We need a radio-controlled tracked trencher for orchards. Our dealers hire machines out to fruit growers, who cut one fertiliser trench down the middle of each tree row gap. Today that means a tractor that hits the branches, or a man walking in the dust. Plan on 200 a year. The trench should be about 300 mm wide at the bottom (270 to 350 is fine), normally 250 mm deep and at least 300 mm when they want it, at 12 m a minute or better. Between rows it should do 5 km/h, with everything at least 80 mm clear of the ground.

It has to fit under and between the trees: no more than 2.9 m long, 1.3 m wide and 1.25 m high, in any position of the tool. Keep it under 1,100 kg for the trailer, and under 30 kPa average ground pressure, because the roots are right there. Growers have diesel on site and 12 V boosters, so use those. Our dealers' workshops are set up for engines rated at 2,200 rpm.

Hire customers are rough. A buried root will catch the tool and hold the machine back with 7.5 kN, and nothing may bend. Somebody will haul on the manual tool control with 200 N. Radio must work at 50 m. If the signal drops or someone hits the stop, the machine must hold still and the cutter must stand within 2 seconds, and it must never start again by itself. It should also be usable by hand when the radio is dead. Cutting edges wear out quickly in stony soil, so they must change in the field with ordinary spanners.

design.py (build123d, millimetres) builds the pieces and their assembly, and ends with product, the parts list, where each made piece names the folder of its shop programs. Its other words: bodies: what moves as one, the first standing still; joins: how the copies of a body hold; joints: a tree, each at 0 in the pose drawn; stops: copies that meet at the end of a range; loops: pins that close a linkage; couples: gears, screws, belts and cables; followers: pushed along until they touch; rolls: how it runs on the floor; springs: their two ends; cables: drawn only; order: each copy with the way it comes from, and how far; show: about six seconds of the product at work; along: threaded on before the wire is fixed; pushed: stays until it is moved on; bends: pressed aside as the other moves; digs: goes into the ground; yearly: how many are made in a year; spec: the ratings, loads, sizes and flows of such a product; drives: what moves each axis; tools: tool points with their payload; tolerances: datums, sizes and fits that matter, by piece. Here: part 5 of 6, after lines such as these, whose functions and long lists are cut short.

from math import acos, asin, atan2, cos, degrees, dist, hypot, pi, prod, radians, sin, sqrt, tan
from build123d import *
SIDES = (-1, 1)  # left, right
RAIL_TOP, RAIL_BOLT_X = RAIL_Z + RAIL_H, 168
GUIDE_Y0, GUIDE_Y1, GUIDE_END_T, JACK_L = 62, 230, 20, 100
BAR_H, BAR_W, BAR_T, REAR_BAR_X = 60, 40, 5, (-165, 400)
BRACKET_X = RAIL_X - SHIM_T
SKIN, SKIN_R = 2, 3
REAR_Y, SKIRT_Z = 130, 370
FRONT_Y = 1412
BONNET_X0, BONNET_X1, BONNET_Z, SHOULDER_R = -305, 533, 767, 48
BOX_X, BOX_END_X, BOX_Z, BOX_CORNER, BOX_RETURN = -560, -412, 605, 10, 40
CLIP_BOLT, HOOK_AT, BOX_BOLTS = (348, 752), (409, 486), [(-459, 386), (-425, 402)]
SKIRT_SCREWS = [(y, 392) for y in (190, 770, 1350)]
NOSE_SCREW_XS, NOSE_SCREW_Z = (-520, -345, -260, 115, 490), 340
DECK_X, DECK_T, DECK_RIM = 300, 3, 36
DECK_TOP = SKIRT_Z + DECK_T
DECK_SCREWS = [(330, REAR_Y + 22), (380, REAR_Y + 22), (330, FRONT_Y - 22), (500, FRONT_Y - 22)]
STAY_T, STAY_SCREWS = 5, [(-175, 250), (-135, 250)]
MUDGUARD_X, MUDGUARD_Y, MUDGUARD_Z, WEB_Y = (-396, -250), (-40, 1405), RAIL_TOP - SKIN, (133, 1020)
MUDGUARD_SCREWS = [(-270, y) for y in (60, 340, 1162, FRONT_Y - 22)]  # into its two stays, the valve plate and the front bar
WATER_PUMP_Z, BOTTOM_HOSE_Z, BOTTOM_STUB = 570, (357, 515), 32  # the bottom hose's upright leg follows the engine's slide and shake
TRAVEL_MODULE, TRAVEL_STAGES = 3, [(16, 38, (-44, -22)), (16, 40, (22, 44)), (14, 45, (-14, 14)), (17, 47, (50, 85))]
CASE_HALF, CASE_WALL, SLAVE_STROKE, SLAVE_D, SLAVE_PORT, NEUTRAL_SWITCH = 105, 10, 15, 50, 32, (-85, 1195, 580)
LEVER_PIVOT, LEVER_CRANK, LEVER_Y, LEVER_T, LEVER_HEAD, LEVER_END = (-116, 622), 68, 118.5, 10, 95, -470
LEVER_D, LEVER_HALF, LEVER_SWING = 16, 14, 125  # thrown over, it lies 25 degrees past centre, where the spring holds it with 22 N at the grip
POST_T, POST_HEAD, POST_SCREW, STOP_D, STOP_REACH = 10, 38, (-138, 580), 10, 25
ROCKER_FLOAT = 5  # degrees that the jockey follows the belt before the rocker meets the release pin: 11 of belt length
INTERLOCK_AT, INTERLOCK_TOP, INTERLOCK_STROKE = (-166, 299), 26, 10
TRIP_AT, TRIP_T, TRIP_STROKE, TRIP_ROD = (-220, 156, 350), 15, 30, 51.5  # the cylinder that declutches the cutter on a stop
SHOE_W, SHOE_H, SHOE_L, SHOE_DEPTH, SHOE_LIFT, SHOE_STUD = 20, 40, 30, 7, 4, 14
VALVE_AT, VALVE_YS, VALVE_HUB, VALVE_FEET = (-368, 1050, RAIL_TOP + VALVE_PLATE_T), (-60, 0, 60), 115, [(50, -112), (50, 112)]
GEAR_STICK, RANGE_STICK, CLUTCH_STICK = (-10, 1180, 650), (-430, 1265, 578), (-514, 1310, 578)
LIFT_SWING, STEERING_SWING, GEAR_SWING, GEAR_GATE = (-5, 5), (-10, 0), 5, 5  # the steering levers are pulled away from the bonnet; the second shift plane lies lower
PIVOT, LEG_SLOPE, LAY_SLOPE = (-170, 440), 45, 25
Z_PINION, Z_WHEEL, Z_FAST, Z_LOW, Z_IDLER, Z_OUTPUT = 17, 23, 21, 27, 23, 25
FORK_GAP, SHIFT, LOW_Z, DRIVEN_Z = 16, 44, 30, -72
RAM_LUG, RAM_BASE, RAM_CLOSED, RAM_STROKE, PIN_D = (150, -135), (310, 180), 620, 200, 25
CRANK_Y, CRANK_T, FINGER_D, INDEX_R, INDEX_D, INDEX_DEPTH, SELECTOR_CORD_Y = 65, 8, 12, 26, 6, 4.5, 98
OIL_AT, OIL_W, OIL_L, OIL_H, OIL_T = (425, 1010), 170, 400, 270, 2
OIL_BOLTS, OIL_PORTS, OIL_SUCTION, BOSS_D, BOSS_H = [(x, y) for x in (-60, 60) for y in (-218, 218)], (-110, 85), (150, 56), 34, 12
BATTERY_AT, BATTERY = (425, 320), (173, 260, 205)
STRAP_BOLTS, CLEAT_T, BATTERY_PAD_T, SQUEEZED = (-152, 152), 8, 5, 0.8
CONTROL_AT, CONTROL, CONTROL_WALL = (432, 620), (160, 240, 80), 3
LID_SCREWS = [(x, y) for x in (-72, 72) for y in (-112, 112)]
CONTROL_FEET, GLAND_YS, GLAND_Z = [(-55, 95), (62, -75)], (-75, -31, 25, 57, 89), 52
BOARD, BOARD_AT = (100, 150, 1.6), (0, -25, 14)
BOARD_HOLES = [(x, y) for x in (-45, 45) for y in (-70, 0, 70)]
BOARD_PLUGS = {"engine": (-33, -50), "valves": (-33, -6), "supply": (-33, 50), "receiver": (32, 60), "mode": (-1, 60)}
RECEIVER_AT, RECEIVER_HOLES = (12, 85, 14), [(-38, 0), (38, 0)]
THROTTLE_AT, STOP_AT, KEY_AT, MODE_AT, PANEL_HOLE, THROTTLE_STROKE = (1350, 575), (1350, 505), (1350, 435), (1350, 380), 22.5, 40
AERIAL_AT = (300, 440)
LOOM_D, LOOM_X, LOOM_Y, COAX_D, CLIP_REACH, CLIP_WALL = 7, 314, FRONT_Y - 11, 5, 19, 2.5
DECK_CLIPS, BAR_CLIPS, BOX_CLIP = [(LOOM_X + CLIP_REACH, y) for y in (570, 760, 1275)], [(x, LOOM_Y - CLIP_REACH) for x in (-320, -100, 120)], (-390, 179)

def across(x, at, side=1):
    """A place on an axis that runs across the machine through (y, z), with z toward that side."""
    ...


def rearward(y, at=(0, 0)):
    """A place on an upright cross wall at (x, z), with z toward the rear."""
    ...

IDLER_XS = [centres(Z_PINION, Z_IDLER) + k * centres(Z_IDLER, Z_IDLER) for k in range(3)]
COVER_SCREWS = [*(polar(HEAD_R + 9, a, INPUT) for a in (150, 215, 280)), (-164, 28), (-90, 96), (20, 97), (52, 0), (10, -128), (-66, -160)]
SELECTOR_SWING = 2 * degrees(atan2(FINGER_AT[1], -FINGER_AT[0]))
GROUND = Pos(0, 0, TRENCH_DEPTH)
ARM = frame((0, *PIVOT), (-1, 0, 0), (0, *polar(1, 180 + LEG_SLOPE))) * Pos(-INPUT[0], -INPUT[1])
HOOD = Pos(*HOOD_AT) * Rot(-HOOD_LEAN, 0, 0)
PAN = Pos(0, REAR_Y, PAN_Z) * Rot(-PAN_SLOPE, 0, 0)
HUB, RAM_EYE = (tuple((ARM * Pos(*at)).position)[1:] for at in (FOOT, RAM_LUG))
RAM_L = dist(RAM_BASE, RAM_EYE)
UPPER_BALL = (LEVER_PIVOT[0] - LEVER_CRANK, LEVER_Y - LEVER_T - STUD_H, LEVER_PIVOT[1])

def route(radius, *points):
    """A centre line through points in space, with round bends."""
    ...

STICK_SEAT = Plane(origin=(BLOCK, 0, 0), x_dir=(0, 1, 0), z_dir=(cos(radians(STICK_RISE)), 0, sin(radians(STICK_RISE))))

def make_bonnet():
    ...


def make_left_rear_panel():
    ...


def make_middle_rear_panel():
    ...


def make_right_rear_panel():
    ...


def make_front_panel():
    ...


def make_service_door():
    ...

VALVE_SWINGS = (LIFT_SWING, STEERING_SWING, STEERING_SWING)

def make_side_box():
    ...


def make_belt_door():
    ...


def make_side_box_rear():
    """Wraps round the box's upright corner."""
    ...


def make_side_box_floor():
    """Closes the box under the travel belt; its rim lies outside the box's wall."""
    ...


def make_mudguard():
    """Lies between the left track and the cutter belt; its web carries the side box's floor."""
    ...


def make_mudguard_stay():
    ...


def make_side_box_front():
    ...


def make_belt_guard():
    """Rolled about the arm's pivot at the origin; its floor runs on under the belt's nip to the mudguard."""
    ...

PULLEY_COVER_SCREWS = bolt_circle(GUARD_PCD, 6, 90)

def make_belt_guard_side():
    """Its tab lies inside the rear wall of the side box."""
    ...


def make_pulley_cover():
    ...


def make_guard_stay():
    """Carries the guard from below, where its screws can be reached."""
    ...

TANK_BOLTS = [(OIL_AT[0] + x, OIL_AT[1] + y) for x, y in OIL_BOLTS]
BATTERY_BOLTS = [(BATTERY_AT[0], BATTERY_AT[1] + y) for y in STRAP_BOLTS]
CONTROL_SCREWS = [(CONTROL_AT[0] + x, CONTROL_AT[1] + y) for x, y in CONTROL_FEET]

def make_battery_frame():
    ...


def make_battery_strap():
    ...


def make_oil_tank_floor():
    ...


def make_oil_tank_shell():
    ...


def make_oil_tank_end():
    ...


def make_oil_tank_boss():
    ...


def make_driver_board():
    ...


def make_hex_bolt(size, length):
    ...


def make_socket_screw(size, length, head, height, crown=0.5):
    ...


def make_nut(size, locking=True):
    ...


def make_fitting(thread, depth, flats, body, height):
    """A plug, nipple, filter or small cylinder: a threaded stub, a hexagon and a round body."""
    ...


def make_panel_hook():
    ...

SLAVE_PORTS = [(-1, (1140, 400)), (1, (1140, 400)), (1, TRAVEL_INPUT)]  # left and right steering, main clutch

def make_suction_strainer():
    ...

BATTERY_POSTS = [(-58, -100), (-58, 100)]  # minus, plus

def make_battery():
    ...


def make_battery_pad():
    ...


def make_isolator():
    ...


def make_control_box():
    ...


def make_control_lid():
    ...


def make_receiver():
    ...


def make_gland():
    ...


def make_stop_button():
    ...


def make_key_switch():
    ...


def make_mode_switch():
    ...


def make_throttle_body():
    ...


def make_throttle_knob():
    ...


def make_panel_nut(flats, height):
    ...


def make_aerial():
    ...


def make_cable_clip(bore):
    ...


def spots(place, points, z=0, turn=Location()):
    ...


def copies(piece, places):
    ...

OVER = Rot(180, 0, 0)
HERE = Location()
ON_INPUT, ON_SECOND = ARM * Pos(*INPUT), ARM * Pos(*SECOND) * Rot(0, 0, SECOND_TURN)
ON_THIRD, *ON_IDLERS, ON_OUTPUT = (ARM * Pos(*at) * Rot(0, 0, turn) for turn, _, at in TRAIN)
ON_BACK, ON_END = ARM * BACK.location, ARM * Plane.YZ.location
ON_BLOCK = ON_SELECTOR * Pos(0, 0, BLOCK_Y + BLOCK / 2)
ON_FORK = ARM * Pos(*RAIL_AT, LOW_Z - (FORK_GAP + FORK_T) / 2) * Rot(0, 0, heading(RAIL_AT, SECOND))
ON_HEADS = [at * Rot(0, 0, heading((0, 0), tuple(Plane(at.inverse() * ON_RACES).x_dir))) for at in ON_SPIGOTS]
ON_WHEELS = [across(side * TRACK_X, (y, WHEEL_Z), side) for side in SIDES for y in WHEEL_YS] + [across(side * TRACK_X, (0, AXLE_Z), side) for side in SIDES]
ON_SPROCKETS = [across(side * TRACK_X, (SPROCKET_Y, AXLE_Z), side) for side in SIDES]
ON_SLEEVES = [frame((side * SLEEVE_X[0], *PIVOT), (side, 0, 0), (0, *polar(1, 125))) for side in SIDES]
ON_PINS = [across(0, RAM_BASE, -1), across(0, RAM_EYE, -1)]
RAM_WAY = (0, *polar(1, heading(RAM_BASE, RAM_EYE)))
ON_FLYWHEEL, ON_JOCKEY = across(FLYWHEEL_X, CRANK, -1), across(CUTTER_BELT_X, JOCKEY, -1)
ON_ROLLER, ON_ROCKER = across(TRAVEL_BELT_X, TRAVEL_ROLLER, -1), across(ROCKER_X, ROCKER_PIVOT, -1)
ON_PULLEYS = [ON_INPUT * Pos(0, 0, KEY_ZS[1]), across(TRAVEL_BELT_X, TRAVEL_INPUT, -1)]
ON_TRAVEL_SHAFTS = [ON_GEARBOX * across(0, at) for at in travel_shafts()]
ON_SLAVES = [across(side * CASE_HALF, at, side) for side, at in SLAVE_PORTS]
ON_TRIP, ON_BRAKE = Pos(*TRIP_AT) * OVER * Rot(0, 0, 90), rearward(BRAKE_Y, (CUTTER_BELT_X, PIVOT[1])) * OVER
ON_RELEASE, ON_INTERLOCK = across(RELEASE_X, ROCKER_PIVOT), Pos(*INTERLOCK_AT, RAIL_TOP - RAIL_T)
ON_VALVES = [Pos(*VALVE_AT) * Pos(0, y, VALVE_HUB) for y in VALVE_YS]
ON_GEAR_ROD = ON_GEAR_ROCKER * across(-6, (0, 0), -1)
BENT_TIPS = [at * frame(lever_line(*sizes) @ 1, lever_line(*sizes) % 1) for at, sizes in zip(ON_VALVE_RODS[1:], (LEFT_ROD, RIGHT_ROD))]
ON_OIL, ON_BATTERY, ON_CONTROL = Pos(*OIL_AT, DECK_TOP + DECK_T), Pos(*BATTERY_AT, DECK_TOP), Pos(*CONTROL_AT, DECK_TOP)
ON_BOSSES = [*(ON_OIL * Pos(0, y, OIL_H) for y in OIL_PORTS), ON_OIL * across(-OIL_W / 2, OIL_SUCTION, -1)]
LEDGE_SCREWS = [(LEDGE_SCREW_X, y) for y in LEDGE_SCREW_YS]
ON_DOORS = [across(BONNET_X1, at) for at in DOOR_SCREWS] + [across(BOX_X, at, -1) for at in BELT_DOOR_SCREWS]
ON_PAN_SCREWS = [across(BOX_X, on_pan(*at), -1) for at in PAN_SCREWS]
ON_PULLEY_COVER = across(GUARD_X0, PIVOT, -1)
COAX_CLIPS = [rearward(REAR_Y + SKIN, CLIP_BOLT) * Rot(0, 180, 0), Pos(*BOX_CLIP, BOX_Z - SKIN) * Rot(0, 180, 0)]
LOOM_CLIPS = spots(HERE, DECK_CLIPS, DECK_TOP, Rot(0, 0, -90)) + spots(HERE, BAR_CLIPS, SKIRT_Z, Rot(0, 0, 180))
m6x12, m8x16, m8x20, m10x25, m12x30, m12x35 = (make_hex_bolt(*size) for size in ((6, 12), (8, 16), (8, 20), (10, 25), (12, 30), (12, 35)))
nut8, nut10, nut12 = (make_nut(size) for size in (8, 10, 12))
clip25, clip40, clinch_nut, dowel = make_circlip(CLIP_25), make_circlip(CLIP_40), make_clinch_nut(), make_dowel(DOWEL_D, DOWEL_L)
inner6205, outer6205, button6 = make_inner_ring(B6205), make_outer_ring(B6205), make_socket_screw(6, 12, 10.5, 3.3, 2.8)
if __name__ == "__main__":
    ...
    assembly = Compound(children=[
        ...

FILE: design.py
        *copies(m8x20, spots(HERE, DECK_SCREWS, DECK_TOP)),  # Deck screw
        *copies(m8x20, spots(HERE, TANK_BOLTS, DECK_TOP + DECK_T)),  # Tank bolt
        *copies(make_hex_bolt(8, 30), spots(HERE, BATTERY_BOLTS, DECK_TOP + CLEAT_T + DECK_T)),  # Strap bolt
        *copies(nut8, spots(HERE, TANK_BOLTS + BATTERY_BOLTS, SKIRT_Z, OVER) + spots(HERE, DECK_SCREWS, SKIRT_Z - BAR_T, OVER)),  # Deck nut
        *copies(make_cable_clip(2 * LOOM_D), LOOM_CLIPS),  # Loom clip
        *copies(m8x20, [at * Pos(0, 0, 2) for at in LOOM_CLIPS]),  # Loom bolt
        *copies(nut8, spots(HERE, DECK_CLIPS, SKIRT_Z, OVER) + spots(HERE, BAR_CLIPS, SKIRT_Z - BAR_T, OVER)),  # Loom nut
        Pos(*OIL_AT, DECK_TOP) * make_oil_tank_floor(),  # Oil tank floor-1
        ON_OIL * make_oil_tank_shell(),  # Oil tank shell-1
        *copies(make_oil_tank_end(), [ON_OIL * rearward(y) for y in (OIL_T - OIL_L / 2, OIL_L / 2)]),  # Oil tank end
        *copies(make_oil_tank_boss(), ON_BOSSES),  # Oil tank boss
        ON_BOSSES[0] * Pos(0, 0, BOSS_H) * make_fitting(22, 12, 46, 44, 34),  # Oil breather-1
        ON_BOSSES[1] * Pos(0, 0, BOSS_H) * make_fitting(22, 12, 66, 64, 70),  # Return filter-1
        ON_BOSSES[2] * Pos(0, 0, BOSS_H) * make_suction_strainer(),  # Suction strainer-1
        ON_BATTERY * make_battery(),  # Battery-1
        ON_BATTERY * make_battery_frame(),  # Battery frame-1
        *copies(make_battery_pad(), spots(ON_BATTERY, [(0, -90), (0, 90)], BATTERY[2])),  # Battery pad
        ON_BATTERY * Pos(0, 0, CLEAT_T) * make_battery_strap(),  # Battery strap-1
        ON_BATTERY * Pos(*BATTERY_POSTS[1], BATTERY[2]) * make_isolator(),  # Isolator switch-1
        ON_CONTROL * make_control_box(),  # Control box-1
        ON_CONTROL * Pos(0, 0, CONTROL[2]) * make_control_lid(),  # Control box lid-1
        *copies(make_socket_screw(4, 12, 7, 4), spots(ON_CONTROL, LID_SCREWS, CONTROL[2] + 4)),  # Lid screw
        *copies(m6x12, spots(HERE, CONTROL_SCREWS, SKIRT_Z, OVER)),  # Control box screw
        *copies(make_gland(), [ON_CONTROL * across(-CONTROL[0] / 2, (y, GLAND_Z), -1) for y in GLAND_YS]),  # Cable gland
        ON_CONTROL * Pos(*BOARD_AT) * make_driver_board(),  # Driver board-1
        ON_CONTROL * Pos(*RECEIVER_AT) * make_receiver(),  # Radio receiver-1
        *copies(make_socket_screw(3, 8, 5.5, 3), spots(ON_CONTROL * Pos(*BOARD_AT), BOARD_HOLES, BOARD[2]) + spots(ON_CONTROL * Pos(*RECEIVER_AT), RECEIVER_HOLES, 2)),  # Board screw
        across(BOX_X, STOP_AT, -1) * make_stop_button(),  # Emergency stop button-1
        across(BOX_X, KEY_AT, -1) * make_key_switch(),  # Key switch-1
        across(BOX_X, MODE_AT, -1) * make_mode_switch(),  # Mode switch-1
        across(BOX_X, THROTTLE_AT, -1) * make_throttle_body(),  # Throttle body-1
        across(BOX_X, THROTTLE_AT, -1) * make_throttle_knob(),  # Throttle knob-1
        *copies(make_panel_nut(28, 5), [across(BOX_X + SKIN, at) for at in (STOP_AT, KEY_AT, THROTTLE_AT, MODE_AT)]),  # Panel nut
        Pos(BOX_X, *AERIAL_AT) * make_aerial(),  # Antenna-1
        across(BOX_X + SKIN, AERIAL_AT) * nut10,  # Antenna nut-1

        HERE * make_bonnet(),  # Bonnet-1
        rearward(REAR_Y + SKIN) * make_left_rear_panel(),  # Left rear panel-1
        rearward(REAR_Y + SKIN) * make_middle_rear_panel(),  # Middle rear panel-1
        rearward(REAR_Y + SKIN) * make_right_rear_panel(),  # Right rear panel-1
        rearward(FRONT_Y + SKIN) * make_front_panel(),  # Front panel-1
        across(BONNET_X1, (0, 0)) * make_service_door(),  # Service door-1
        across(BOX_X - SKIN, (0, 0)) * make_belt_door(),  # Belt door-1
        *copies(clinch_nut, [at * Pos(0, 0, -SKIN) * OVER for at in ON_DOORS]),  # Door clinch nut
        *copies(button6, [at * Pos(0, 0, SKIN) for at in ON_DOORS]),  # Door screw
        *copies(clinch_nut, [across(BONNET_X1 - SKIN - DECK_T, at, -1) for at in SKIRT_SCREWS]),  # Skirt clinch nut
        *copies(clinch_nut, [rearward(FRONT_Y - BAR_T, (x, NOSE_SCREW_Z)) for x in NOSE_SCREW_XS]),  # Nose clinch nut
        *copies(m6x12, [across(BONNET_X1, at) for at in SKIRT_SCREWS]),  # Skirt screw
        *copies(m6x12, [rearward(FRONT_Y + SKIN, (x, NOSE_SCREW_Z)) * OVER for x in NOSE_SCREW_XS]),  # Nose screw
        rearward(REAR_Y + SKIN, POST_SCREW) * OVER * clinch_nut,  # Post clinch nut-1
        rearward(REAR_Y - POST_T, POST_SCREW) * make_hex_bolt(6, 20),  # Post screw-1
        rearward(REAR_Y + SKIN, HOOK_AT) * OVER * clinch_nut,  # Hook clinch nut-1
        rearward(REAR_Y, HOOK_AT) * make_panel_hook(),  # Panel hook-1
        *copies(m8x16, [at * Pos(0, 0, -SKIN) * OVER for at in COAX_CLIPS]),  # Clip bolt
        *copies(make_cable_clip(COAX_D), COAX_CLIPS),  # Cable clip
        *copies(nut8, [at * Pos(0, 0, 2) for at in COAX_CLIPS]),  # Clip nut
        HERE * make_side_box(),  # Side box-1
        HERE * make_side_box_rear(),  # Side box rear-1
        rearward(FRONT_Y + SKIN) * make_side_box_front(),  # Side box front-1
        *copies(clinch_nut, spots(HERE, LEDGE_SCREWS, BOX_Z - 2 * SKIN, OVER)),  # Ledge clinch nut
        *copies(button6, spots(HERE, LEDGE_SCREWS, BOX_Z)),  # Ledge screw
        Pos(0, *PIVOT) * make_belt_guard(),  # Belt guard-1
        Pos(0, *PIVOT) * make_belt_guard_side(),  # Belt guard side-1
        across(-BRACKET_X - STAY_T, (0, 0)) * make_guard_stay(),  # Guard stay-1
        *copies(m8x16, [across(-BRACKET_X - STAY_T, at, -1) for at in STAY_SCREWS]),  # Stay screw
        *copies(clinch_nut, spots(rearward(REAR_Y + 2 * SKIN), BOX_BOLTS, 0, OVER)),  # Guard clinch nut
        *copies(m6x12, spots(rearward(REAR_Y), BOX_BOLTS)),  # Guard screw
        ON_PULLEY_COVER * make_pulley_cover(),  # Pulley cover-1
        *copies(clinch_nut, spots(ON_PULLEY_COVER, PULLEY_COVER_SCREWS, -SKIN, OVER)),  # Pulley cover clinch nut
        *copies(m6x12, spots(ON_PULLEY_COVER, PULLEY_COVER_SCREWS, SKIN)),  # Pulley cover screw
        HERE * make_mudguard(),  # Mudguard-1
        *copies(make_mudguard_stay(), spots(HERE, MUDGUARD_SCREWS[:2], RAIL_TOP)),  # Mudguard stay
        *copies(m8x20, spots(HERE, MUDGUARD_SCREWS, MUDGUARD_Z, OVER)),  # Mudguard screw
        Pos(*MUDGUARD_SCREWS[3], RAIL_TOP + BAR_T) * make_nut(8, False),  # Mudguard nut-1
        PAN * make_side_box_floor(),  # Side box floor-1
        *copies(clinch_nut, [at * Pos(0, 0, -SKIN) * OVER for at in ON_PAN_SCREWS]),  # Floor clinch nut
        *copies(button6, [at * Pos(0, 0, SKIN) for at in ON_PAN_SCREWS]),  # Floor screw
    ])
    assembly.move(GROUND)


# ---------------------------------------------------------------- bodies, joins and joints

UP, DOWN, LEFT, RIGHT, AHEAD, BEHIND = [0, 0, 1], [0, 0, -1], [-1, 0, 0], [1, 0, 0], [0, 1, 0], [0, -1, 0]
OUT, IN, HANDS = (LEFT, RIGHT), (RIGHT, LEFT), ("left", "right")


def point(place):
    return [round(v, 3) for v in place.position]


def on_ground(at, digits=3):
    """A point of the machine, as it stands in the assembly."""
    return [round(v, digits) for v in GROUND.position + Vector(at)]


def way(place, sense=1):
    return [round(sense * v, 6) for v in Plane(place).z_dir]


def batch(piece, count, index=0):
    """The names of the index-th run of so many copies."""
    return [f"{piece}-{index * count + k + 1}" for k in range(count)]


def nth(number, *pieces):
    return [f"{piece}-{number}" for piece in pieces]


def rings(bearing, number):
    return nth(number, f"{bearing} bearing inner ring", f"{bearing} bearing outer ring")


def joined(how, one, *others):
    return [[other, one, how] for other in others]


def seated(bearing, number, shaft, housing, outer="press"):
    return [[ring_name, seat, how] for ring_name, seat, how in zip(rings(bearing, number), (shaft, housing), ("press", outer)) if seat]


WHEELS = [f"{hand} road wheel {k}" for hand in HANDS for k in (1, 2, 3, 4)] + [f"{hand} idler wheel" for hand in HANDS]
# Each wheel: its number among its kind, its casting, axle and cap, and the first words of its bearings, spacer, seal and circlip
HUBS = [*((k, "Road wheel", "Stub axle", "Hub cap", "Wheel") for k in range(1, 9)), *((k, "Idler wheel", "Idler axle", "Idler hub cap", "Idler wheel") for k in (1, 2))]
LEG_PLATES = nth(1, "Leg plate", "Right leg plate")
VALVE_LEVERS = ("Lift lever", "Left steering lever", "Right steering lever")
VALVE_GRIPS = nth(1, "Slim lever grip", "Long lever grip", "Lever grip")
TRAVEL_SHAFTS = ("Gearbox second shaft", "Gearbox range shaft", "Gearbox steering shaft")
SLAVES = ("left steering", "right steering", "main clutch")
bodies = {
    "frame": ["Left rail-1"],
    **{name: [*nth(k, wheel, f"{kind} seal", cap), *batch(f"{kind} bearing outer ring", 2, k - 1)] for name, (k, wheel, _, cap, kind) in zip(WHEELS, HUBS)},
    **{f"{hand} sprocket": nth(k + 1, "Sprocket", "Gearbox axle", "Sprocket washer", "Sprocket nut") for k, hand in enumerate(HANDS)},
    "engine crank": ["Flywheel-1", "Engine pulley-1", *batch("Flywheel screw", 3)],
    "travel input": ["Gearbox input-1", "Travel pulley-1", *nth(2, "Key", "Pulley washer", "Pulley screw")],
    **{shaft.lower(): [f"{shaft}-1"] for shaft in TRAVEL_SHAFTS},
    **{f"{hand} pinion": [f"Gearbox steering pinion-{k}"] for k, hand in enumerate(HANDS, 1)},
    **{name: [f"Clutch piston-{k}"] for k, name in enumerate(SLAVES, 1)},
    "arm": [*nth(1, "Gear head", "Left head cover", "Right head cover", "Left trunnion", "Right trunnion", "Nose circlip", "Input seal", "Fork rail", "Selector gasket",
                 "Selector cover", "Filler plug", "Selector bush", "Leg gasket", "Leg flange", "Leg wrap", "Share holder", "Leg share", "Level plug", "Leg pad", "Hood plate", "Hood roof",
                 "Hood beam", "Hood foot", "Trailing plate", "Trailing keel", "Trailing brace", "Foot strip", "Depth pointer"), *LEG_PLATES, "Pin-2", *batch("Pin circlip", 2, 4),
            *(name for piece, count in {
                "Cover gasket": 2, "Head cover screw": 2 * len(COVER_SCREWS), "Dowel": 3, "Diamond dowel": 3, "Trunnion screw": 12, "Shaft bearing outer ring": 4, "Selector screw": 4, "Leg screw": 6,
                "Leg side screw": 4, "Idler pin": 3, "Pin O-ring": 3, "Pin circlip": 6, "Idler bearing inner ring": 3, "Idler spacer": 6, "Output bearing outer ring": 2, "End cap": 2, "End cap screw": 12,
                "Drain plug": 2, "Head bearing inner ring": 2, "Head circlip": 2, "Hood screw": 4, "Hood wing": 2, "Wing lug": 2, "Wing washer": 4, "Wing bolt": 6, "Wing nut": 6,
                "Third shaft bearing outer ring": 2, "Pointer screw": 2, "Share bolt": 3, "Share nut": 3, "End cap gasket": 2, "Trailing cheek": 2, "Foot strip screw": 3, "Foot strip nut": 3}.items() for name in batch(piece, count))],
    "ram barrel": ["Lift cylinder-1"],
    "ram": ["Lift rod-1"],
    "cutter input": [*nth(1, "Input shaft", "Input pinion", "Seal sleeve", "Cutter pulley", "Key", "Pulley washer", "Pulley screw", "Shaft bearing inner ring", "Pinion key"), "Shaft bearing inner ring-3"],
    "second shaft": ["Second shaft-1", "Lay gear-1", *batch("Thrust spacer", 2), *batch("Second shaft circlip", 2), "Shaft bearing inner ring-2", "Shaft bearing inner ring-4"],
    "cluster": ["Cluster gear-1", "Cluster ring gear-1"],
    "third shaft": ["Third shaft-1", "Lay gear-2", "Low gear-1", "Train pinion-1", *batch("Short spacer", 2), *batch("Long spacer", 2), *batch("Thrust spacer", 2, 1),
                    *batch("Third shaft bearing inner ring", 2)],
    **{f"idler gear {k}": nth(k, "Idler gear", "Idler bearing outer ring") for k in (1, 2, 3)},
    "cutter": ["Output shaft-1", "Output gear-1", *batch("Output circlip", 6), *batch("Output bearing inner ring", 2), *batch("Coupling race", 2)],
    **{f"{hand} head": [*nth(k + 1, "Head housing", "Head bearing outer ring", "Head seal", "Head O-ring", "Blade disc", "Coupling shell"), *batch("Coupling screw", 6, k),
                        *batch("Left hand blade", 4, k), *batch("Right hand blade", 4, k), *batch("Blade bolt", 16, k), *batch("Blade nut", 16, k)] for k, hand in enumerate(HANDS)},
    "fork": ["Shift fork-1", "Fork sleeve-1"],
    "selector": [*nth(1, "Selector shaft", "Selector O-ring", "Selector crank", "Crank pin", "Selector block", "Cross pin", "Selector lever", "Index plunger body"), "Ball knob-3"],
    "index pin": ["Index plunger pin-1"],
    "cutter clutch": nth(1, "Clutch lever head", "Clutch lever rod", "Hand grip", "Ball stud", "Lever stop pin"),
    "clutch link": ["Clutch link-1"],
    "release arm": ["Release arm-1", "Release pin-1", "Ball stud-2"],
    "interlock": ["Interlock plunger-1"],
    "throttle": ["Throttle knob-1"],
    "rocker": [*nth(1, "Jockey rocker", "Rocker hub", "Rocker pad", "Jockey axle", "Jockey circlip", "Roller spacer"), "Grease nipple-3", *batch("Jockey bearing inner ring", 2)],
    "cutter trip": ["Trip piston-1"],
    "cutter brake": ["Brake piston-1", "Brake shoe-1"],
    "jockey": ["Jockey roller-1", *batch("Jockey bearing outer ring", 2)],
    "travel roller": ["Jockey roller-2", *batch("Jockey bearing outer ring", 2, 1)],
    **{lever.lower(): [f"{lever}-1", f"Valve rocker-{k}", grip] for k, (lever, grip) in enumerate(zip(VALVE_LEVERS, VALVE_GRIPS), 1)},
    "range lever": nth(1, "Range spindle", "Upright lever", "Ball knob"),
    "main clutch lever": ["Clutch spindle-1", "Main clutch rod-1", "Lever grip-2"],
    "gear lever": ["Shift turret-1"],
    "gear gate": ["Shift rocker-1", "Gear lever-1", "Ball knob-2"],
}

# Welds are MAG fillets, stitched on the covers and continuous on the leg, the keel and the oil tank; the idler axles have double-bevel butt welds, ground flush.
# The bearings in the head covers and end caps are pressed onto their shafts on the bench; so that no force passes through balls or rollers,
# their outer rings slide into their seats with RING_PLAY, wet with medium-strength bearing retainer, which keeps them from creeping and lets go under a puller.
SHAFT_SEATS = [("Right head cover-1", "glue"), ("Right head cover-1", "glue"), ("Left trunnion-1", "press"), ("Left head cover-1", "glue")]
PINS = batch("Idler pin", 3) + batch("Pin", 2)
joins = [
    *(join for k in (1, 2) for join in joined("weld", f"Cross tube-{k}", "Left rail-1", "Right rail-1", "Track beam-1", "Track beam-2")),
    *joined("weld", "Cross tube-1", *batch("Ram lug", 2)),
    *joined("weld", "Rear bar-1", "Left rail-1", "Right rail-1", "Lever post-1", "Post gusset-1", "Trip bracket-1"), ["Post gusset-1", "Lever post-1", "weld"],
    *joined("weld", "Left rail-1", "Valve plate-1", "Rocker post-1", "Belt keeper-1"), ["Rocker pin-1", "Rocker post-1", "weld"], ["Roller post-1", "Valve plate-1", "weld"],
    *joined("weld", "Left rail-1", "Brake post-1", *batch("Mudguard stay", 2)), ["Side box floor-1", "Mudguard-1", "weld"], ["Mudguard nut-1", "Front bar-1", "weld"],
    *joined("weld", "Jockey rocker-1", "Rocker hub-1", "Rocker pad-1", "Jockey axle-1"),
    ["Clutch lever rod-1", "Clutch lever head-1", "weld"], ["Hand grip-1", "Clutch lever rod-1", "press"],
    *joined("weld", "Leg flange-1", "Leg wrap-1", *LEG_PLATES), *joined("weld", "Share holder-1", "Leg wrap-1", "Right leg plate-1"),
    *joined("weld", "Trailing brace-1", "Hood beam-1", "Hood plate-1", "Trailing plate-1", *batch("Trailing cheek", 2)),
    *joined("weld", "Hood beam-1", "Hood plate-1", "Hood foot-1", "Hood roof-1", "Trailing plate-1"), ["Hood roof-1", "Hood plate-1", "weld"],
    *joined("weld", "Trailing keel-1", "Hood beam-1", "Trailing plate-1"),
    *joined("weld", "Bonnet-1", *nth(1, "Left rear panel", "Middle rear panel", "Right rear panel", "Front panel")),
    *joined("weld", "Side box-1", "Side box rear-1", "Side box front-1"),
    *joined("weld", "Belt guard-1", "Belt guard side-1", "Guard stay-1"),
    *joined("weld", "Oil tank shell-1", "Oil tank floor-1", *batch("Oil tank end", 2), *batch("Oil tank boss", 3)),
    *joined("weld", "Oil tank floor-1", *batch("Oil tank end", 2)),
    *joined("press", "Bonnet-1", *batch("Door clinch nut", 6), *batch("Ledge clinch nut", 3)), ["Post clinch nut-1", "Left rear panel-1", "press"],
    *joined("press", "Belt guard side-1", *batch("Guard clinch nut", 2)), *joined("press", "Side box-1", *batch("Door clinch nut", 6, 1)),

    *joined("press", "Belt guard side-1", *batch("Pulley cover clinch nut", 6)), *joined("press", "Side box-1", *batch("Floor clinch nut", 3)), ["Hook clinch nut-1", "Right rear panel-1", "press"],
    *joined("press", "Deck-1", *batch("Skirt clinch nut", 3)), *joined("press", "Front bar-1", *batch("Nose clinch nut", 5)),
    ["Cluster ring gear-1", "Cluster gear-1", "press"], ["Shift fork-1", "Fork sleeve-1", "press"], ["Selector bush-1", "Selector cover-1", "press"],
    ["Selector crank-1", "Selector shaft-1", "weld"], ["Crank pin-1", "Selector crank-1", "press"], ["Cross pin-1", "Selector block-1", "press"],
    *joined("press", "Gear head-1", *batch("Dowel", 3), *batch("Diamond dowel", 3)), ["Input seal-1", "Left trunnion-1", "press"],
    ["Lever stop pin-1", "Clutch lever head-1", "press"], ["Release pin-1", "Release arm-1", "press"], ["Tail pipe-1", "Silencer-1", "weld"], *joined("glue", "Battery strap-1", *batch("Battery pad", 2)),
    ["Jockey circlip-2", "Roller axle-1", "snap"],
    *(join for k in (3, 4) for join in seated("Jockey", k, "Roller axle-1", "Jockey roller-2")),
    ["Rocker circlip-1", "Rocker pin-1", "snap"], ["Jockey circlip-1", "Jockey axle-1", "snap"], ["Nose circlip-1", "Left trunnion-1", "snap"],
    *joined("snap", "Second shaft-1", *batch("Second shaft circlip", 2)), *joined("snap", "Output shaft-1", *batch("Output circlip", 6)),
    *(join for k, name in enumerate(PINS) for join in joined("snap", name, *batch("Pin circlip", 2, k))), *joined("press", "Leg plate-1", *batch("Idler pin", 3)),
    *joined("clamp", "Coolant hose-1", "Coolant elbow-1", "Filler neck-1", *batch("Hose clamp", 2)), ["Isolator switch-1", "Battery-1", "clamp"],
    *joined("clamp", "Bottom hose-1", "Engine-1", "Radiator-1", *batch("Hose clamp", 2, 1)),
    *(join for k, shaft in enumerate(2 * nth(1, "Input shaft", "Second shaft"), 1) for join in seated("Shaft", k, shaft, *SHAFT_SEATS[k - 1])),
    *seated("Third shaft", 1, "Third shaft-1", "Left head cover-1", "glue"), *seated("Third shaft", 2, "Third shaft-1", "Right head cover-1", "glue"),
    *(join for k in (1, 2, 3) for join in seated("Idler", k, None, f"Idler gear-{k}") + joined("press", f"Idler bearing inner ring-{k}", *batch("Idler spacer", 2, k - 1))),
]
for k in (1, 2):
    joins += [
        *joined("weld", f"Track beam-{k}", f"Tensioner guide-{k}", *batch("Stub axle", 4, k - 1)), [*nth(k, "Tensioner end", "Tensioner guide"), "weld"],
        [*nth(k, "Idler axle", "Tensioner slider"), "weld"], [*nth(k, "Pivot sleeve", "Pivot bracket"), "weld"], [*nth(k, "Pivot bush", "Pivot sleeve"), "press"],
        *joined("weld", LEG_PLATES[k - 1], "Leg wrap-1", "Leg pad-1"), [*nth(k, "Head seal", "Head housing"), "press"],
        *joined("weld", f"Trailing cheek-{k}", "Trailing plate-1", "Hood plate-1"), [f"Wing lug-{k}", "Hood roof-1", "weld"], [*nth(k, "Head circlip", "End cap"), "snap"],
        *seated("Output", k, "Output gear-1", f"End cap-{k}", "glue"), *seated("Head", k, *nth(k, "End cap", "Head housing")), *seated("Jockey", k, "Jockey axle-1", "Jockey roller-1"),
    ]
for k, wheel, spindle, cap, kind in HUBS:
    joins += [*(join for number in (2 * k - 1, 2 * k) for join in seated(kind, number, *nth(k, spindle, wheel))),
              *joined("press", *nth(k, wheel, f"{kind} seal", cap)), [*nth(k, f"{kind} circlip", spindle), "snap"]]


def hinge(body, on, at, axis=LEFT, **more):
    return {"name": body, "type": "hinge", "on": on, "moves": body, "at": on_ground(at.position), "axis": axis, **more}


def ram_angle(length):
    """The angle at the arm's pivot between the two eyes of the cylinder."""
    base, eye = dist(PIVOT, RAM_BASE), dist(PIVOT, RAM_EYE)
    return degrees(acos((base ** 2 + eye ** 2 - length ** 2) / (2 * base * eye)))


LIFT_RANGE = [round(ram_angle(length) - ram_angle(RAM_L), 2) for length in (RAM_CLOSED, RAM_CLOSED + RAM_STROKE)]
joints = [
    *(hinge(f"{hand} sprocket", "frame", at) for hand, at in zip(HANDS, ON_SPROCKETS)),
    hinge("arm", "frame", ON_INPUT, name="lift", range=LIFT_RANGE),
    hinge("cutter", "arm", ON_OUTPUT),
    *(hinge(f"{hand} head", "arm", at, way(at, -side)) for hand, at, side in zip(HANDS, ON_HEADS, SIDES)),
    hinge("ram barrel", "frame", ON_PINS[0], range=[-5, 15]),
    hinge("ram", "ram barrel", ON_PINS[1], list(RAM_WAY), type="slide", range=[round(RAM_CLOSED + out - RAM_L, 2) for out in (0, RAM_STROKE)]),
    *(hinge(f"idler gear {k}", "arm", at) for k, at in enumerate(ON_IDLERS, 1)),
    hinge("third shaft", "arm", ON_THIRD), hinge("second shaft", "arm", ON_SECOND), hinge("cutter input", "arm", ON_INPUT),
    hinge("engine crank", "frame", ON_FLYWHEEL), hinge("travel input", "frame", ON_PULLEYS[1]),
    *(hinge(shaft.lower(), "frame", at) for shaft, at in zip(TRAVEL_SHAFTS, ON_TRAVEL_SHAFTS)),
    *(hinge(f"{hand} pinion", "frame", ON_TRAVEL_SHAFTS[2]) for hand in HANDS),
    *(hinge(name, "frame", at, way(at, -1), type="slide", range=[0, SLAVE_STROKE]) for name, at in zip(SLAVES, ON_SLAVES)),
    *(hinge(name, "frame", at) for name, at in zip(WHEELS, ON_WHEELS)),
    hinge("selector", "arm", ON_BLOCK, way(ON_BACK, -1), range=[0, round(SELECTOR_SWING, 1)], after={"index pin": 6}, holds_by=["Index plunger pin-1", "Selector cover-1"]),
    hinge("index pin", "selector", ON_BLOCK * Pos(-INDEX_R, 0), way(ON_BACK), type="slide", range=[0, 6], holds_by=["Index plunger pin-1", "Index plunger body-1"]),
    hinge("fork", "arm", ON_FORK, RIGHT, type="slide", range=[0, SHIFT]),
    hinge("cluster", "second shaft", ON_SECOND, RIGHT, type="slide", range=[0, SHIFT]),
    hinge("cutter clutch", "frame", rearward(LEVER_Y, LEVER_PIVOT), AHEAD, range=[0, LEVER_SWING]),
    hinge("clutch link", "cutter clutch", Pos(*UPPER_BALL), AHEAD, type="ball", range={"tilt": [-15, 15], "lean": [-18, 18], "turn": [-130, 10]}),
    hinge("release arm", "frame", ON_RELEASE, range=[0, 22]),
    hinge("rocker", "frame", ON_ROCKER, range=[-ROCKER_FLOAT, 17]),
    hinge("cutter trip", "frame", ON_TRIP, UP, type="slide", range=[0, TRIP_STROKE]),
    hinge("cutter brake", "frame", ON_BRAKE, BEHIND, type="slide", range=[0, SHOE_LIFT]),
    hinge("interlock", "frame", ON_INTERLOCK, DOWN, type="slide", range=[0, INTERLOCK_STROKE]),
    hinge("throttle", "frame", across(BOX_X, THROTTLE_AT), type="slide", range=[0, THROTTLE_STROKE], holds_by=["Throttle knob-1", "Throttle body-1"]),
    hinge("jockey", "rocker", ON_JOCKEY), hinge("travel roller", "frame", ON_ROLLER),
    # The springs, detents and stops of these six levers lie inside the valve bank and the travel gearbox
    *(hinge(lever.lower(), "frame", at, AHEAD, range=list(swing), holds_by=[f"Valve rocker-{k}", "Valve bank-1"])
      for k, (lever, at, swing) in enumerate(zip(VALVE_LEVERS, ON_VALVES, VALVE_SWINGS), 1)),
    hinge("range lever", "frame", Pos(*RANGE_STICK), range=[-14, 14], holds_by=["Range spindle-1", "Travel gearbox-1"]),
    hinge("main clutch lever", "frame", Pos(*CLUTCH_STICK), range=[-14, 14], holds_by=["Clutch spindle-1", "Travel gearbox-1"]),
    hinge("gear lever", "frame", Pos(*GEAR_STICK), UP, range=[-GEAR_SWING, GEAR_SWING], holds_by=["Shift turret-1", "Travel gearbox-1"]),
    hinge("gear gate", "gear lever", Pos(*GEAR_STICK), BEHIND, range=[0, GEAR_GATE], holds_by=["Shift rocker-1", "Shift turret-1"]),
]

MESHES = [("cutter", "Output gear-1", Z_OUTPUT, "idler gear 3", "Idler gear-3", Z_IDLER), ("idler gear 3", "Idler gear-3", Z_IDLER, "idler gear 2", "Idler gear-2", Z_IDLER),
          ("idler gear 2", "Idler gear-2", Z_IDLER, "idler gear 1", "Idler gear-1", Z_IDLER), ("idler gear 1", "Idler gear-1", Z_IDLER, "third shaft", "Train pinion-1", Z_PINION),
          ("third shaft", "Low gear-1", Z_LOW, "second shaft", "Cluster gear-1", Z_PINION), ("second shaft", "Lay gear-1", Z_WHEEL, "cutter input", "Input pinion-1", Z_PINION)]
TRAVEL_TRAIN = [("travel input", "Gearbox input-1"), *((shaft.lower(), f"{shaft}-1") for shaft in TRAVEL_SHAFTS)]
TRAVEL_RATIOS = [pinion / wheel for pinion, wheel, _ in TRAVEL_STAGES]
# The steering shaft drives each track's pinion through a steering clutch, which passes 600 N m to the sprocket: 6.5 kN of pull a track, at 0.25 m/s in this gear.
couples = [
    *({"follows": follower, "drive": leader, "ratio": -teeth / other_teeth, "between": [other, gear]} for leader, gear, teeth, follower, other, other_teeth in MESHES),
    {"follows": "engine crank", "drive": "cutter input", "between": ["Engine pulley-1", "Cutter pulley-1"], "belt": "Cutter belt-1"},
    {"follows": "jockey", "drive": "cutter input", "between": ["Jockey roller-1", "Cutter pulley-1"], "belt": "Cutter belt-1", "crossed": True},
    {"follows": "travel input", "drive": "engine crank", "between": ["Travel pulley-1", "Engine pulley-1"], "belt": "Travel belt-1"},
    {"follows": "travel roller", "drive": "travel input", "between": ["Jockey roller-2", "Travel pulley-1"], "belt": "Travel belt-1", "crossed": True},
    *({"follows": follower, "drive": leader, "ratio": -ratio, "between": [wheel, pinion], "unit": True}
      for (leader, pinion), (follower, wheel), ratio in zip(TRAVEL_TRAIN, TRAVEL_TRAIN[1:], TRAVEL_RATIOS)),
    *({"follows": f"{hand} pinion", "drive": TRAVEL_TRAIN[-1][0], "ratio": 1, "between": [f"Gearbox steering pinion-{k}", TRAVEL_TRAIN[-1][1]], "unit": True}
      for k, hand in enumerate(HANDS, 1)),
    *({"follows": f"{hand} sprocket", "drive": f"{hand} pinion", "ratio": -TRAVEL_RATIOS[-1], "between": nth(k, "Gearbox axle", "Gearbox steering pinion"), "unit": True}
      for k, hand in enumerate(HANDS, 1)),
    *({"follows": f"{hand} head", "drive": "cutter", "ratio": 1, "between": nth(k, "Coupling shell", "Coupling race")} for k, hand in enumerate(HANDS, 1)),
    *({"follows": wheel, "drive": f"{hand} sprocket", "between": [bodies[wheel][0], f"Sprocket-{k}"], "belt": f"Track-{k}"}
      for k, hand in enumerate(HANDS, 1) for wheel in WHEELS if wheel.startswith(hand)),
]


# ---------------------------------------------------------------- order of assembly

def put(names, side=None, travel=50):
    step = {"put": [names] if isinstance(names, str) else names}
    return {**step, "from": side, "travel": travel} if side else step


def stack(side, travel, *names):
    return [put(name, side, travel) for name in names]


def led(names, *moves):
    return {**put(names), "path": list(moves)}


def on_arm(down, back, left=0):
    return [round(v, 3) for v in (ARM * Pos(down, back, left)).position - ARM.position]


def group(name, first, *steps):
    return {"group": name, "steps": [put(first), *steps]}


def wheel_steps(number, side):
    name, (k, wheel, _, cap, kind) = WHEELS[number - 1], HUBS[number - 1]
    return [group(name, f"{wheel}-{k}", *stack(IN[side], 40, rings(kind, 2 * k - 1), f"{kind} seal-{k}"), *stack(OUT[side], 100, f"{kind} spacer-{k}", rings(kind, 2 * k))),
            *stack(OUT[side], 120, f"@{name}", *nth(k, f"{kind} circlip", cap))]


def pin_steps(k, name):
    return [put(name, LEFT, 80), put(f"Pin circlip-{2 * k - 1}", LEFT, 10), put(f"Pin circlip-{2 * k}", RIGHT, 10)]


def frame_steps():
    steps = [put(batch("Cross tube", 2)), put(batch("Track beam", 2), DOWN), put(["Left rail-1", "Right rail-1"], UP), put(batch("Ram lug", 2), BEHIND),
             *(put(batch("Stub axle", 4, side), OUT[side], 70) for side in (0, 1)),
             *(step for k in (1, 2) for step in (group(f"guide {k}", f"Tensioner guide-{k}", put(f"Tensioner end-{k}", AHEAD)), put(f"@guide {k}", UP))),
             put(["Rear bar-1", "Valve plate-1", "Rocker post-1", "Belt keeper-1", "Brake post-1"], UP),
             put(["Roller post-1", "Post gusset-1"], UP), put(["Rocker pin-1", "Trip bracket-1"], LEFT), put("Lever post-1", BEHIND), put(batch("Mudguard stay", 2), LEFT),
             put([*nth(1, "Travel gearbox", "Gearbox input", "Range spindle", "Clutch spindle", "Shift turret", "Shift rocker", *TRAVEL_SHAFTS), *batch("Gearbox steering pinion", 2), *batch("Gearbox axle", 2)], AHEAD, 350),
             put(batch("Gearbox bolt", 4), DOWN), put(batch("Gearbox nut", 4), UP, 25),
             *(put(nth(k, "Clutch cylinder", "Clutch piston"), way(at), 25) for k, at in enumerate(ON_SLAVES, 1))]
    for side, k in ((0, 1), (1, 2)):
        steps += [group(f"slider {k}", f"Tensioner slider-{k}", put(f"Idler axle-{k}", BEHIND)), put(f"@slider {k}", BEHIND, 160),
                  group(f"jack screw {k}", f"Tensioner screw-{k}", put(f"Tensioner lock nut-{k}", BEHIND, JACK_L)), put(f"@jack screw {k}", AHEAD, 65),
                  *stack(IN[side], 35, *nth(k, "Slider washer", "Slider screw")),
                  *(step for wheel in (*range(4 * side + 1, 4 * side + 5), 8 + k) for step in wheel_steps(wheel, side)),
                  *stack(OUT[side], 60, *nth(k, "Sprocket", "Sprocket washer", "Sprocket nut")),
                  {"put": [f"Track-{k}"], "in_place": "wound"}]  # endless: levered on from the side with the idler slid forward
    return steps


def leg_steps():
    steps = [put("Leg plate-1", LEFT), put("Right leg plate-1", RIGHT), put("Leg flange-1", way(ON_END, -1)), put("Leg pad-1", way(ON_BACK)), put("Share holder-1", DOWN),
             put("Drain plug-1", LEFT), put("Drain plug-2", RIGHT),
             put("Leg share-1", DOWN), put(batch("Share bolt", 3), RIGHT), put(batch("Share nut", 3), LEFT)]
    for k in (3, 2, 1):
        steps += [group(f"idler {k}", f"Idler gear-{k}", *stack(LEFT, 40, rings("Idler", k), f"Idler spacer-{2 * k - 1}"), put(f"Idler spacer-{2 * k}", RIGHT)),
                  group(f"idler pin {k}", f"Idler pin-{k}", put(f"Pin O-ring-{k}", RIGHT, 15)),
                  put(f"@idler {k}", way(ON_END, -1), IDLER_XS[k - 1] + 20), *pin_steps(k, f"@idler pin {k}")]
    steps += [group("output gear", "Output gear-1", *(put(rings("Output", side + 1), OUT[side]) for side in (0, 1)), put("Output shaft-1", LEFT, 220),
                    *(put(f"Output circlip-{3 * side + 3}", OUT[side], 140) for side in (0, 1))), put("@output gear", LEFT, 220)]
    for side, k in ((0, 1), (1, 2)):
        steps += stack(OUT[side], 170, f"End cap gasket-{k}", f"End cap-{k}", batch("End cap screw", 6, side))
    return steps


def gear_head_steps():
    back = way(ON_BACK)
    # Each shaft is built up on the bench. The third goes in beside its place, and is moved into the throat for the left cover to take it; the second passes its fork by the gears likewise.
    return [*(put(nth(k, "Dowel", "Diamond dowel"), side) for k, side in enumerate((LEFT, RIGHT, way(ON_END)), 1)),
            group("third shaft", "Third shaft-1", *stack(LEFT, 120, "Train pinion-1", "Short spacer-1", "Low gear-1", "Long spacer-1", "Thrust spacer-4", rings("Third shaft", 1)),
                  *stack(RIGHT, 120, "Short spacer-2", "Lay gear-2", "Long spacer-2", "Thrust spacer-3", rings("Third shaft", 2))),
            led("@third shaft", on_arm(-32, 0), on_arm(0, 0, 200)),
            group("left cover", "Left head cover-1", put("Left trunnion-1", LEFT), put(batch("Trunnion screw", 6), RIGHT)),
            *stack(LEFT, 50, "Cover gasket-1", "@left cover", batch("Head cover screw", len(COVER_SCREWS))),
            group("fork", "Fork sleeve-1", put("Shift fork-1", LEFT)),
            group("cluster", "Cluster gear-1", put("Cluster ring gear-1", RIGHT), put("@fork", way(ON_FORK * across(0, (0, 0), -1)), 90)),
            group("second shaft", "Second shaft-1", *stack(RIGHT, 60, "Second shaft circlip-1", "Lay gear-1", "Thrust spacer-1", rings("Shaft", 2)),
                  *stack(LEFT, 120, "@cluster", "Second shaft circlip-2", "Thrust spacer-2", rings("Shaft", 4))),
            group("input shaft", "Input shaft-1", put("Pinion key-1", way(ON_END)), *stack(RIGHT, 70, "Input pinion-1", rings("Shaft", 1))),
            group("right cover", "Right head cover-1", put(["Right trunnion-1", "Level plug-1"], RIGHT), put(batch("Trunnion screw", 6, 1), LEFT)),
            led("@second shaft", on_arm(0, 0, -23), on_arm(-12, -4), on_arm(0, 0, -200)), *stack(RIGHT, 480, "Fork rail-1", "@input shaft"),
            *stack(RIGHT, 50, "Cover gasket-2", "@right cover", batch("Head cover screw", len(COVER_SCREWS), 1)),
            *stack(LEFT, 110, rings("Shaft", 3), "Nose circlip-1", "Seal sleeve-1", "Input seal-1"),
            group("selector crank", "Selector crank-1", *stack(back, 60, "Selector shaft-1", "Crank pin-1", "Selector O-ring-1")),
            led("@selector crank", on_arm(24, 0), on_arm(0, 80)),
            group("selector cover", "Selector cover-1", put("Selector bush-1", back)),
            *stack(back, 80, "Selector gasket-1", "@selector cover", batch("Selector screw", 4), "Selector block-1"), put("Cross pin-1", way(ON_END, -1), 40),
            *stack(back, 60, "Filler plug-1", ["Index plunger body-1", "Index plunger pin-1"])]


def cutter_head_steps(side):
    k, out, inward = side + 1, way(ON_HEADS[side]), way(ON_HEADS[side], -1)
    blades = batch("Left hand blade", 4, side) + batch("Right hand blade", 4, side)
    return [group(f"housing {k}", f"Head housing-{k}", put(f"Head seal-{k}", inward), put(rings("Head", k), out, 60)),
            *stack(out, 120, f"@housing {k}", f"Head circlip-{k}"),
            *stack(OUT[side], 50, f"Output circlip-{3 * side + 2}", f"Coupling race-{k}", f"Output circlip-{3 * side + 1}"),
            group(f"disc {k}", f"Blade disc-{k}", *stack(out, 50, blades, batch("Blade bolt", 16, side)), put(batch("Blade nut", 16, side), inward)),
            group(f"shell {k}", f"Coupling shell-{k}", put(f"Head O-ring-{k}", inward, 15)),
            *stack(out, 120, f"@disc {k}", f"@shell {k}", batch("Coupling screw", 6, side))]


def arm_steps():
    return [group("leg", "Leg wrap-1", *leg_steps()),
            *(group(f"bracket {k}", f"Pivot bracket-{k}", put(f"Pivot sleeve-{k}", IN[k - 1]), put(f"Pivot bush-{k}", IN[k - 1], 60),
                    put(f"Grease nipple-{k}", way(ON_SLEEVES[k - 1] * across(0, (0, 0))))) for k in (1, 2)),
            group("arm", "Gear head-1", *gear_head_steps(), *stack(way(ON_END), 40, "Leg gasket-1", "@leg"),
                  *(led(batch("Leg screw", 3, k), on_arm(40, 0), on_arm(0, side * 100)) for k, side in enumerate(SIDES)),
                  *(led(batch("Leg side screw", 2, k), on_arm(40, 0), on_arm(0, 0, -side * 100)) for k, side in enumerate(SIDES)),
                  put("@bracket 1", LEFT, 300), *stack(RIGHT, 80, "@bracket 2", "Depth pointer-1", batch("Pointer screw", 2))),
            put("@arm", BEHIND, 300), put(batch("Bracket shim", 2), DOWN, 100),
            *(step for side in (0, 1) for step in (put(batch("Bracket bolt", 4, side), IN[side]), *stack(OUT[side], 50, batch("Bracket washer", 4, side), batch("Bracket nut", 4, side)))),
            put(["Lift cylinder-1", "Lift rod-1"], DOWN, 200), *pin_steps(4, "Pin-1"), *pin_steps(5, "Pin-2"), *cutter_head_steps(0), *cutter_head_steps(1)]


def loom_steps(run):
    return [*stack(UP, 30, batch("Loom clip", 3, run), batch("Loom bolt", 3, run)), put(batch("Loom nut", 3, run), DOWN, 20)]


def drive_steps():
    return [led(["Interlock switch-1", "Interlock plunger-1"], [0, 0, -35], [-60, 0, 0]), put("Interlock nut-1", UP, 30),
            group("release arm", "Release arm-1", put("Release pin-1", LEFT), put("Ball stud-2", RIGHT)),
            group("jockey", "Jockey roller-1", put(rings("Jockey", 1), RIGHT), *stack(LEFT, 50, "Roller spacer-1", rings("Jockey", 2))),
            group("rocker", "Jockey rocker-1", *stack(LEFT, 90, "Rocker hub-1", "Rocker pad-1", "Jockey axle-1", "@jockey", "Jockey circlip-1"), put("Grease nipple-3", BEHIND, 15)),
            group("spring anchor", "Eye bolt-1", put("Eye bolt nut-1", BEHIND)), put("@spring anchor", AHEAD, 40), put("Eye bolt nut-2", BEHIND, 30),
            *stack(LEFT, 70, "@release arm", "@rocker", "Rocker circlip-1", "Jockey spring-1"), put(["Trip cylinder-1", "Trip piston-1"], DOWN, 60),
            group("clutch lever", "Clutch lever head-1", *stack(LEFT, 90, "Clutch lever rod-1", "Hand grip-1"), put("Lever stop pin-1", AHEAD)),
            *stack(BEHIND, 40, "Lever shim-1", "@clutch lever", "Shoulder screw-1", "Ball stud-1"),
            led("Clutch link-1", [0, -20, 0], [0, 0, 300]),  # its two sockets snap over the balls one after the other
            group("bottom hose", "Bottom hose-1", put("Hose clamp-3", UP), put("Hose clamp-4", AHEAD)),
            put(["Engine-1", "Engine tank-1", "Flywheel-1"], UP, 500), put("@bottom hose", DOWN, 40),
            *(led(batch(piece, 2, k), [0, 0, -40], [side * 60, 0, 0]) for k, side in enumerate(SIDES) for piece in ("Engine washer", "Engine bolt")),
            *stack(RIGHT, 40, "Oil pump-1", batch("Pump screw", 2)), put("Key-1", way(ON_END)), put("Key-2", AHEAD),
            *stack(LEFT, 170, nth(1, "Engine pulley", "Cutter pulley", "Travel pulley"), batch("Flywheel screw", 3), batch("Pulley washer", 2), batch("Pulley screw", 2)),
            group("travel roller", "Jockey roller-2", put(rings("Jockey", 3), RIGHT), *stack(LEFT, 50, "Roller spacer-2", rings("Jockey", 4)),
                  put("Roller axle-1", RIGHT, 90), put("Jockey circlip-2", LEFT)),
            put("Slot nut-1", RIGHT, 20), *stack(LEFT, 100, "@travel roller", "Roller bolt-1"),
            *({"put": [belt], "in_place": "wound"} for belt in ("Cutter belt-1", "Travel belt-1")),  # endless: laid over the pulleys from the left while slack
            group("cutter brake", ["Brake cylinder-1", "Brake piston-1"], *stack(BEHIND, 50, "Brake nut-1", "Brake shoe-1")), led("@cutter brake", [0, 0, 45], [0, 20, 0], [-150, 0, 0]),
            led(["Radiator-1", "Filler neck-1"], [0, BOTTOM_STUB + 2, 0], [0, 0, 500]), put(["Valve bank-1", *batch("Valve rocker", 3)], UP, 500),
            *stack(UP, 30, batch("Radiator screw", 2), batch("Valve screw", 2), nth(1, *VALVE_LEVERS)), put(batch("Radiator nut", 2), DOWN, 20), put("Accumulator-1", AHEAD, 300),
            group("front bar", "Front bar-1", put([*batch("Nose clinch nut", 5), "Mudguard nut-1"], BEHIND), *loom_steps(1)),
            put("@front bar", AHEAD), put(batch("Front bar bolt", 2), DOWN, 40),
            *(led(f"Front bar nut-{k}", [0, 0, 27], [side * 30, 0, 0], [0, 0, -20], [side * 400, 0, 0]) for k, side in enumerate(SIDES, 1))]


def deck_steps():
    return [group("oil tank", "Oil tank shell-1", put(batch("Oil tank boss", 2), UP), put("Oil tank boss-3", LEFT), put("Oil tank end-1", BEHIND), put("Oil tank end-2", AHEAD),
                  put("Oil tank floor-1", DOWN), put(["Oil breather-1", "Return filter-1"], UP), put("Suction strainer-1", LEFT)),
            group("control box", "Control box-1", put(batch("Cable gland", len(GLAND_YS)), LEFT),
                  *stack(UP, 90, "Driver board-1", "Radio receiver-1", batch("Board screw", 8), "Control box lid-1", batch("Lid screw", 4))),
            group("battery strap", "Battery strap-1", put(batch("Battery pad", 2), DOWN, 220)),
            group("deck", "Deck-1", put(batch("Skirt clinch nut", 3), LEFT), *loom_steps(0),
                  *stack(UP, 250, "@oil tank", "@control box", "Battery frame-1", "Battery-1", "@battery strap", "Isolator switch-1",
                         batch("Tank bolt", 4), batch("Strap bolt", 2)),
                  put(batch("Deck nut", 6) + batch("Control box screw", 2), DOWN)),
            put("@deck", RIGHT, 300), put(batch("Deck screw", 4), UP), put(batch("Deck nut", 10)[6:], DOWN, 20)]


def cover_steps():
    return [group("bonnet", "Bonnet-1", put(batch("Door clinch nut", 6), LEFT), put(batch("Ledge clinch nut", 3), DOWN), put("Front panel-1", AHEAD),
                  put(nth(1, "Left rear panel", "Middle rear panel", "Right rear panel"), BEHIND), put("Clip bolt-1", BEHIND),
                  *stack(AHEAD, 30, "Post clinch nut-1", "Hook clinch nut-1", "Cable clip-1", "Clip nut-1"), put("Panel hook-1", BEHIND)),
            *stack(BEHIND, 30, "Exhaust elbow-1", batch("Exhaust screw", 2)),
            put("@bonnet", UP, 520), *stack(RIGHT, 30, batch("Skirt screw", 3), "Service door-1", batch("Door screw", 6)), put("Post screw-1", BEHIND, 25),
            *stack(RIGHT, 30, ["Silencer-1", "Tail pipe-1"], batch("Silencer screw", 3)),
            group("coolant outlet", "Coolant hose-1", put("Hose clamp-2", AHEAD), *stack(LEFT, 50, "Hose clamp-1", "Coolant elbow-1")),
            put("@coolant outlet", BEHIND), *stack(UP, 50, batch("Elbow screw", 4), ["Radiator cap-1", "Overflow cap-1"]),
            group("belt guard", "Belt guard side-1", put(batch("Guard clinch nut", 2), AHEAD), *stack(RIGHT, 40, batch("Pulley cover clinch nut", 6), "Belt guard-1", "Guard stay-1"),
                  *stack(LEFT, 30, "Pulley cover-1", batch("Pulley cover screw", 6))),
            put("@belt guard", LEFT, 480), put(batch("Stay screw", 2), LEFT, 450),
            *stack(way(ON_BLOCK * STICK_SEAT.location), 30, "Selector lever-1", "Ball knob-3"),
            group("side box", "Side box-1", put("Side box rear-1", BEHIND), put("Side box front-1", AHEAD), put(batch("Door clinch nut", 6, 1) + batch("Floor clinch nut", 3), RIGHT),
                  put(nth(1, "Emergency stop button", "Key switch", "Mode switch", "Throttle body", "Throttle knob", "Antenna"), LEFT, 90), put([*batch("Panel nut", 4), "Antenna nut-1"], RIGHT, 90),
                  put("Clip bolt-2", UP), *stack(DOWN, 30, "Cable clip-2", "Clip nut-2")),
            put("@side box", UP, 460), put(batch("Ledge screw", 3), UP, 30), put(batch("Nose screw", 5), AHEAD), put(batch("Guard screw", 2), BEHIND, 30),
            group("mudguard", "Mudguard-1", put("Side box floor-1", UP)), put("@mudguard", LEFT, 330), put(batch("Mudguard screw", 4), DOWN, 30),
            *stack(LEFT, 30, batch("Floor screw", 3), "Belt door-1", batch("Door screw", 6, 1)),
            *stack(UP, 40, ["Upright lever-1", "Main clutch rod-1"], ["Ball knob-1", VALVE_GRIPS[0], "Lever grip-2"]), *stack(way(ON_GEAR_ROD), 320, "Gear lever-1", "Ball knob-2"),
            *(put(grip, way(at), 30) for grip, at in zip(VALVE_GRIPS[1:], BENT_TIPS))]


def hood_steps():
    behind, ahead = way(HOOD * rearward(0)), way(HOOD * rearward(0), -1)
    return [group("hood", "Hood beam-1", put("Hood foot-1", ahead), put("Hood plate-1", behind), put("Trailing brace-1", way(HOOD, -1), 130), put("Trailing keel-1", way(HOOD, -1), 130),
                  put("Trailing plate-1", way(HOOD, -1), 450), put("Trailing cheek-1", LEFT), put("Trailing cheek-2", RIGHT),
                  put("Hood roof-1", way(HOOD)), put(batch("Wing lug", 2), ahead), put(batch("Hood wing", 2), way(HOOD), 150),
                  *stack(behind, 30, batch("Wing washer", 4), batch("Wing bolt", 4), "Foot strip-1", batch("Foot strip screw", 3)),
                  *stack(ahead, 150, batch("Wing nut", 4), batch("Wing bolt", 2, 2), batch("Foot strip nut", 3)), put(batch("Wing nut", 2, 2), behind, 30)),
            put("@hood", BEHIND, 500), put(batch("Hood screw", 2), way(ON_BACK), 400), put(batch("Hood screw", 2, 1), way(ON_BACK, -1), 250)]


# ---------------------------------------------------------------- cables and hoses

def line(diameter, *points, finish="black rubber", last="frame", sheath=0):
    """A cable or hose through corner points, with bends of a little over three diameters; a core bends with its sheath."""
    edges = route(3.3 * (sheath or diameter), *points).order_edges()
    stations = [(edges[0] @ 0, edges[0] % 0), *((edge @ 1, edge % 1) for edge in edges)]
    return {"d": diameter, "finish": finish, "through": [[last if k >= len(stations) - 2 else "frame", on_ground(at, 1), [round(v, 3) for v in along]]
                                                         for k, (at, along) in enumerate(stations)]}


GLAND_LEVEL, PLUG_X, PLUG_Z = DECK_TOP + GLAND_Z, CONTROL_AT[0] + BOARD_PLUGS["supply"][0], DECK_TOP + BOARD_AT[2] + BOARD[2]
ENGINE_LOOM, VALVE_LOOM, SUPPLY_LOOM, MODE_LOOM, COAX = (CONTROL_AT[1] + y for y in GLAND_YS)
MODE_PLUG = point(ON_CONTROL * Pos(*BOARD_AT) * Pos(*BOARD_PLUGS["mode"]))[:2]
TRIP_PORTS = [(TRIP_AT[0], TRIP_AT[1] + side * SLAVE_D / 2, TRIP_AT[2] - SLAVE_PORT) for side in SIDES]
VALVE_FACE = VALVE_AT[0] + 107
SUCTION_Y, SUCTION_Z = OIL_AT[1] + OIL_SUCTION[0], DECK_TOP + DECK_T + OIL_SUCTION[1]
SLAVE_INLETS = [(side * (CASE_HALF + SLAVE_PORT), y - SLAVE_D / 2, z) for side, (y, z) in SLAVE_PORTS]
FROM_J1 = [(PLUG_X, SUPPLY_LOOM, PLUG_Z), (PLUG_X, SUPPLY_LOOM, GLAND_LEVEL), (295, SUPPLY_LOOM, GLAND_LEVEL), (265, SUPPLY_LOOM, 460), (265, 490, 460)]
COAX_Y, COAX_Z = REAR_Y + SKIN + CLIP_WALL + COAX_D / 2, BOX_Z - SKIN - CLIP_WALL - COAX_D / 2
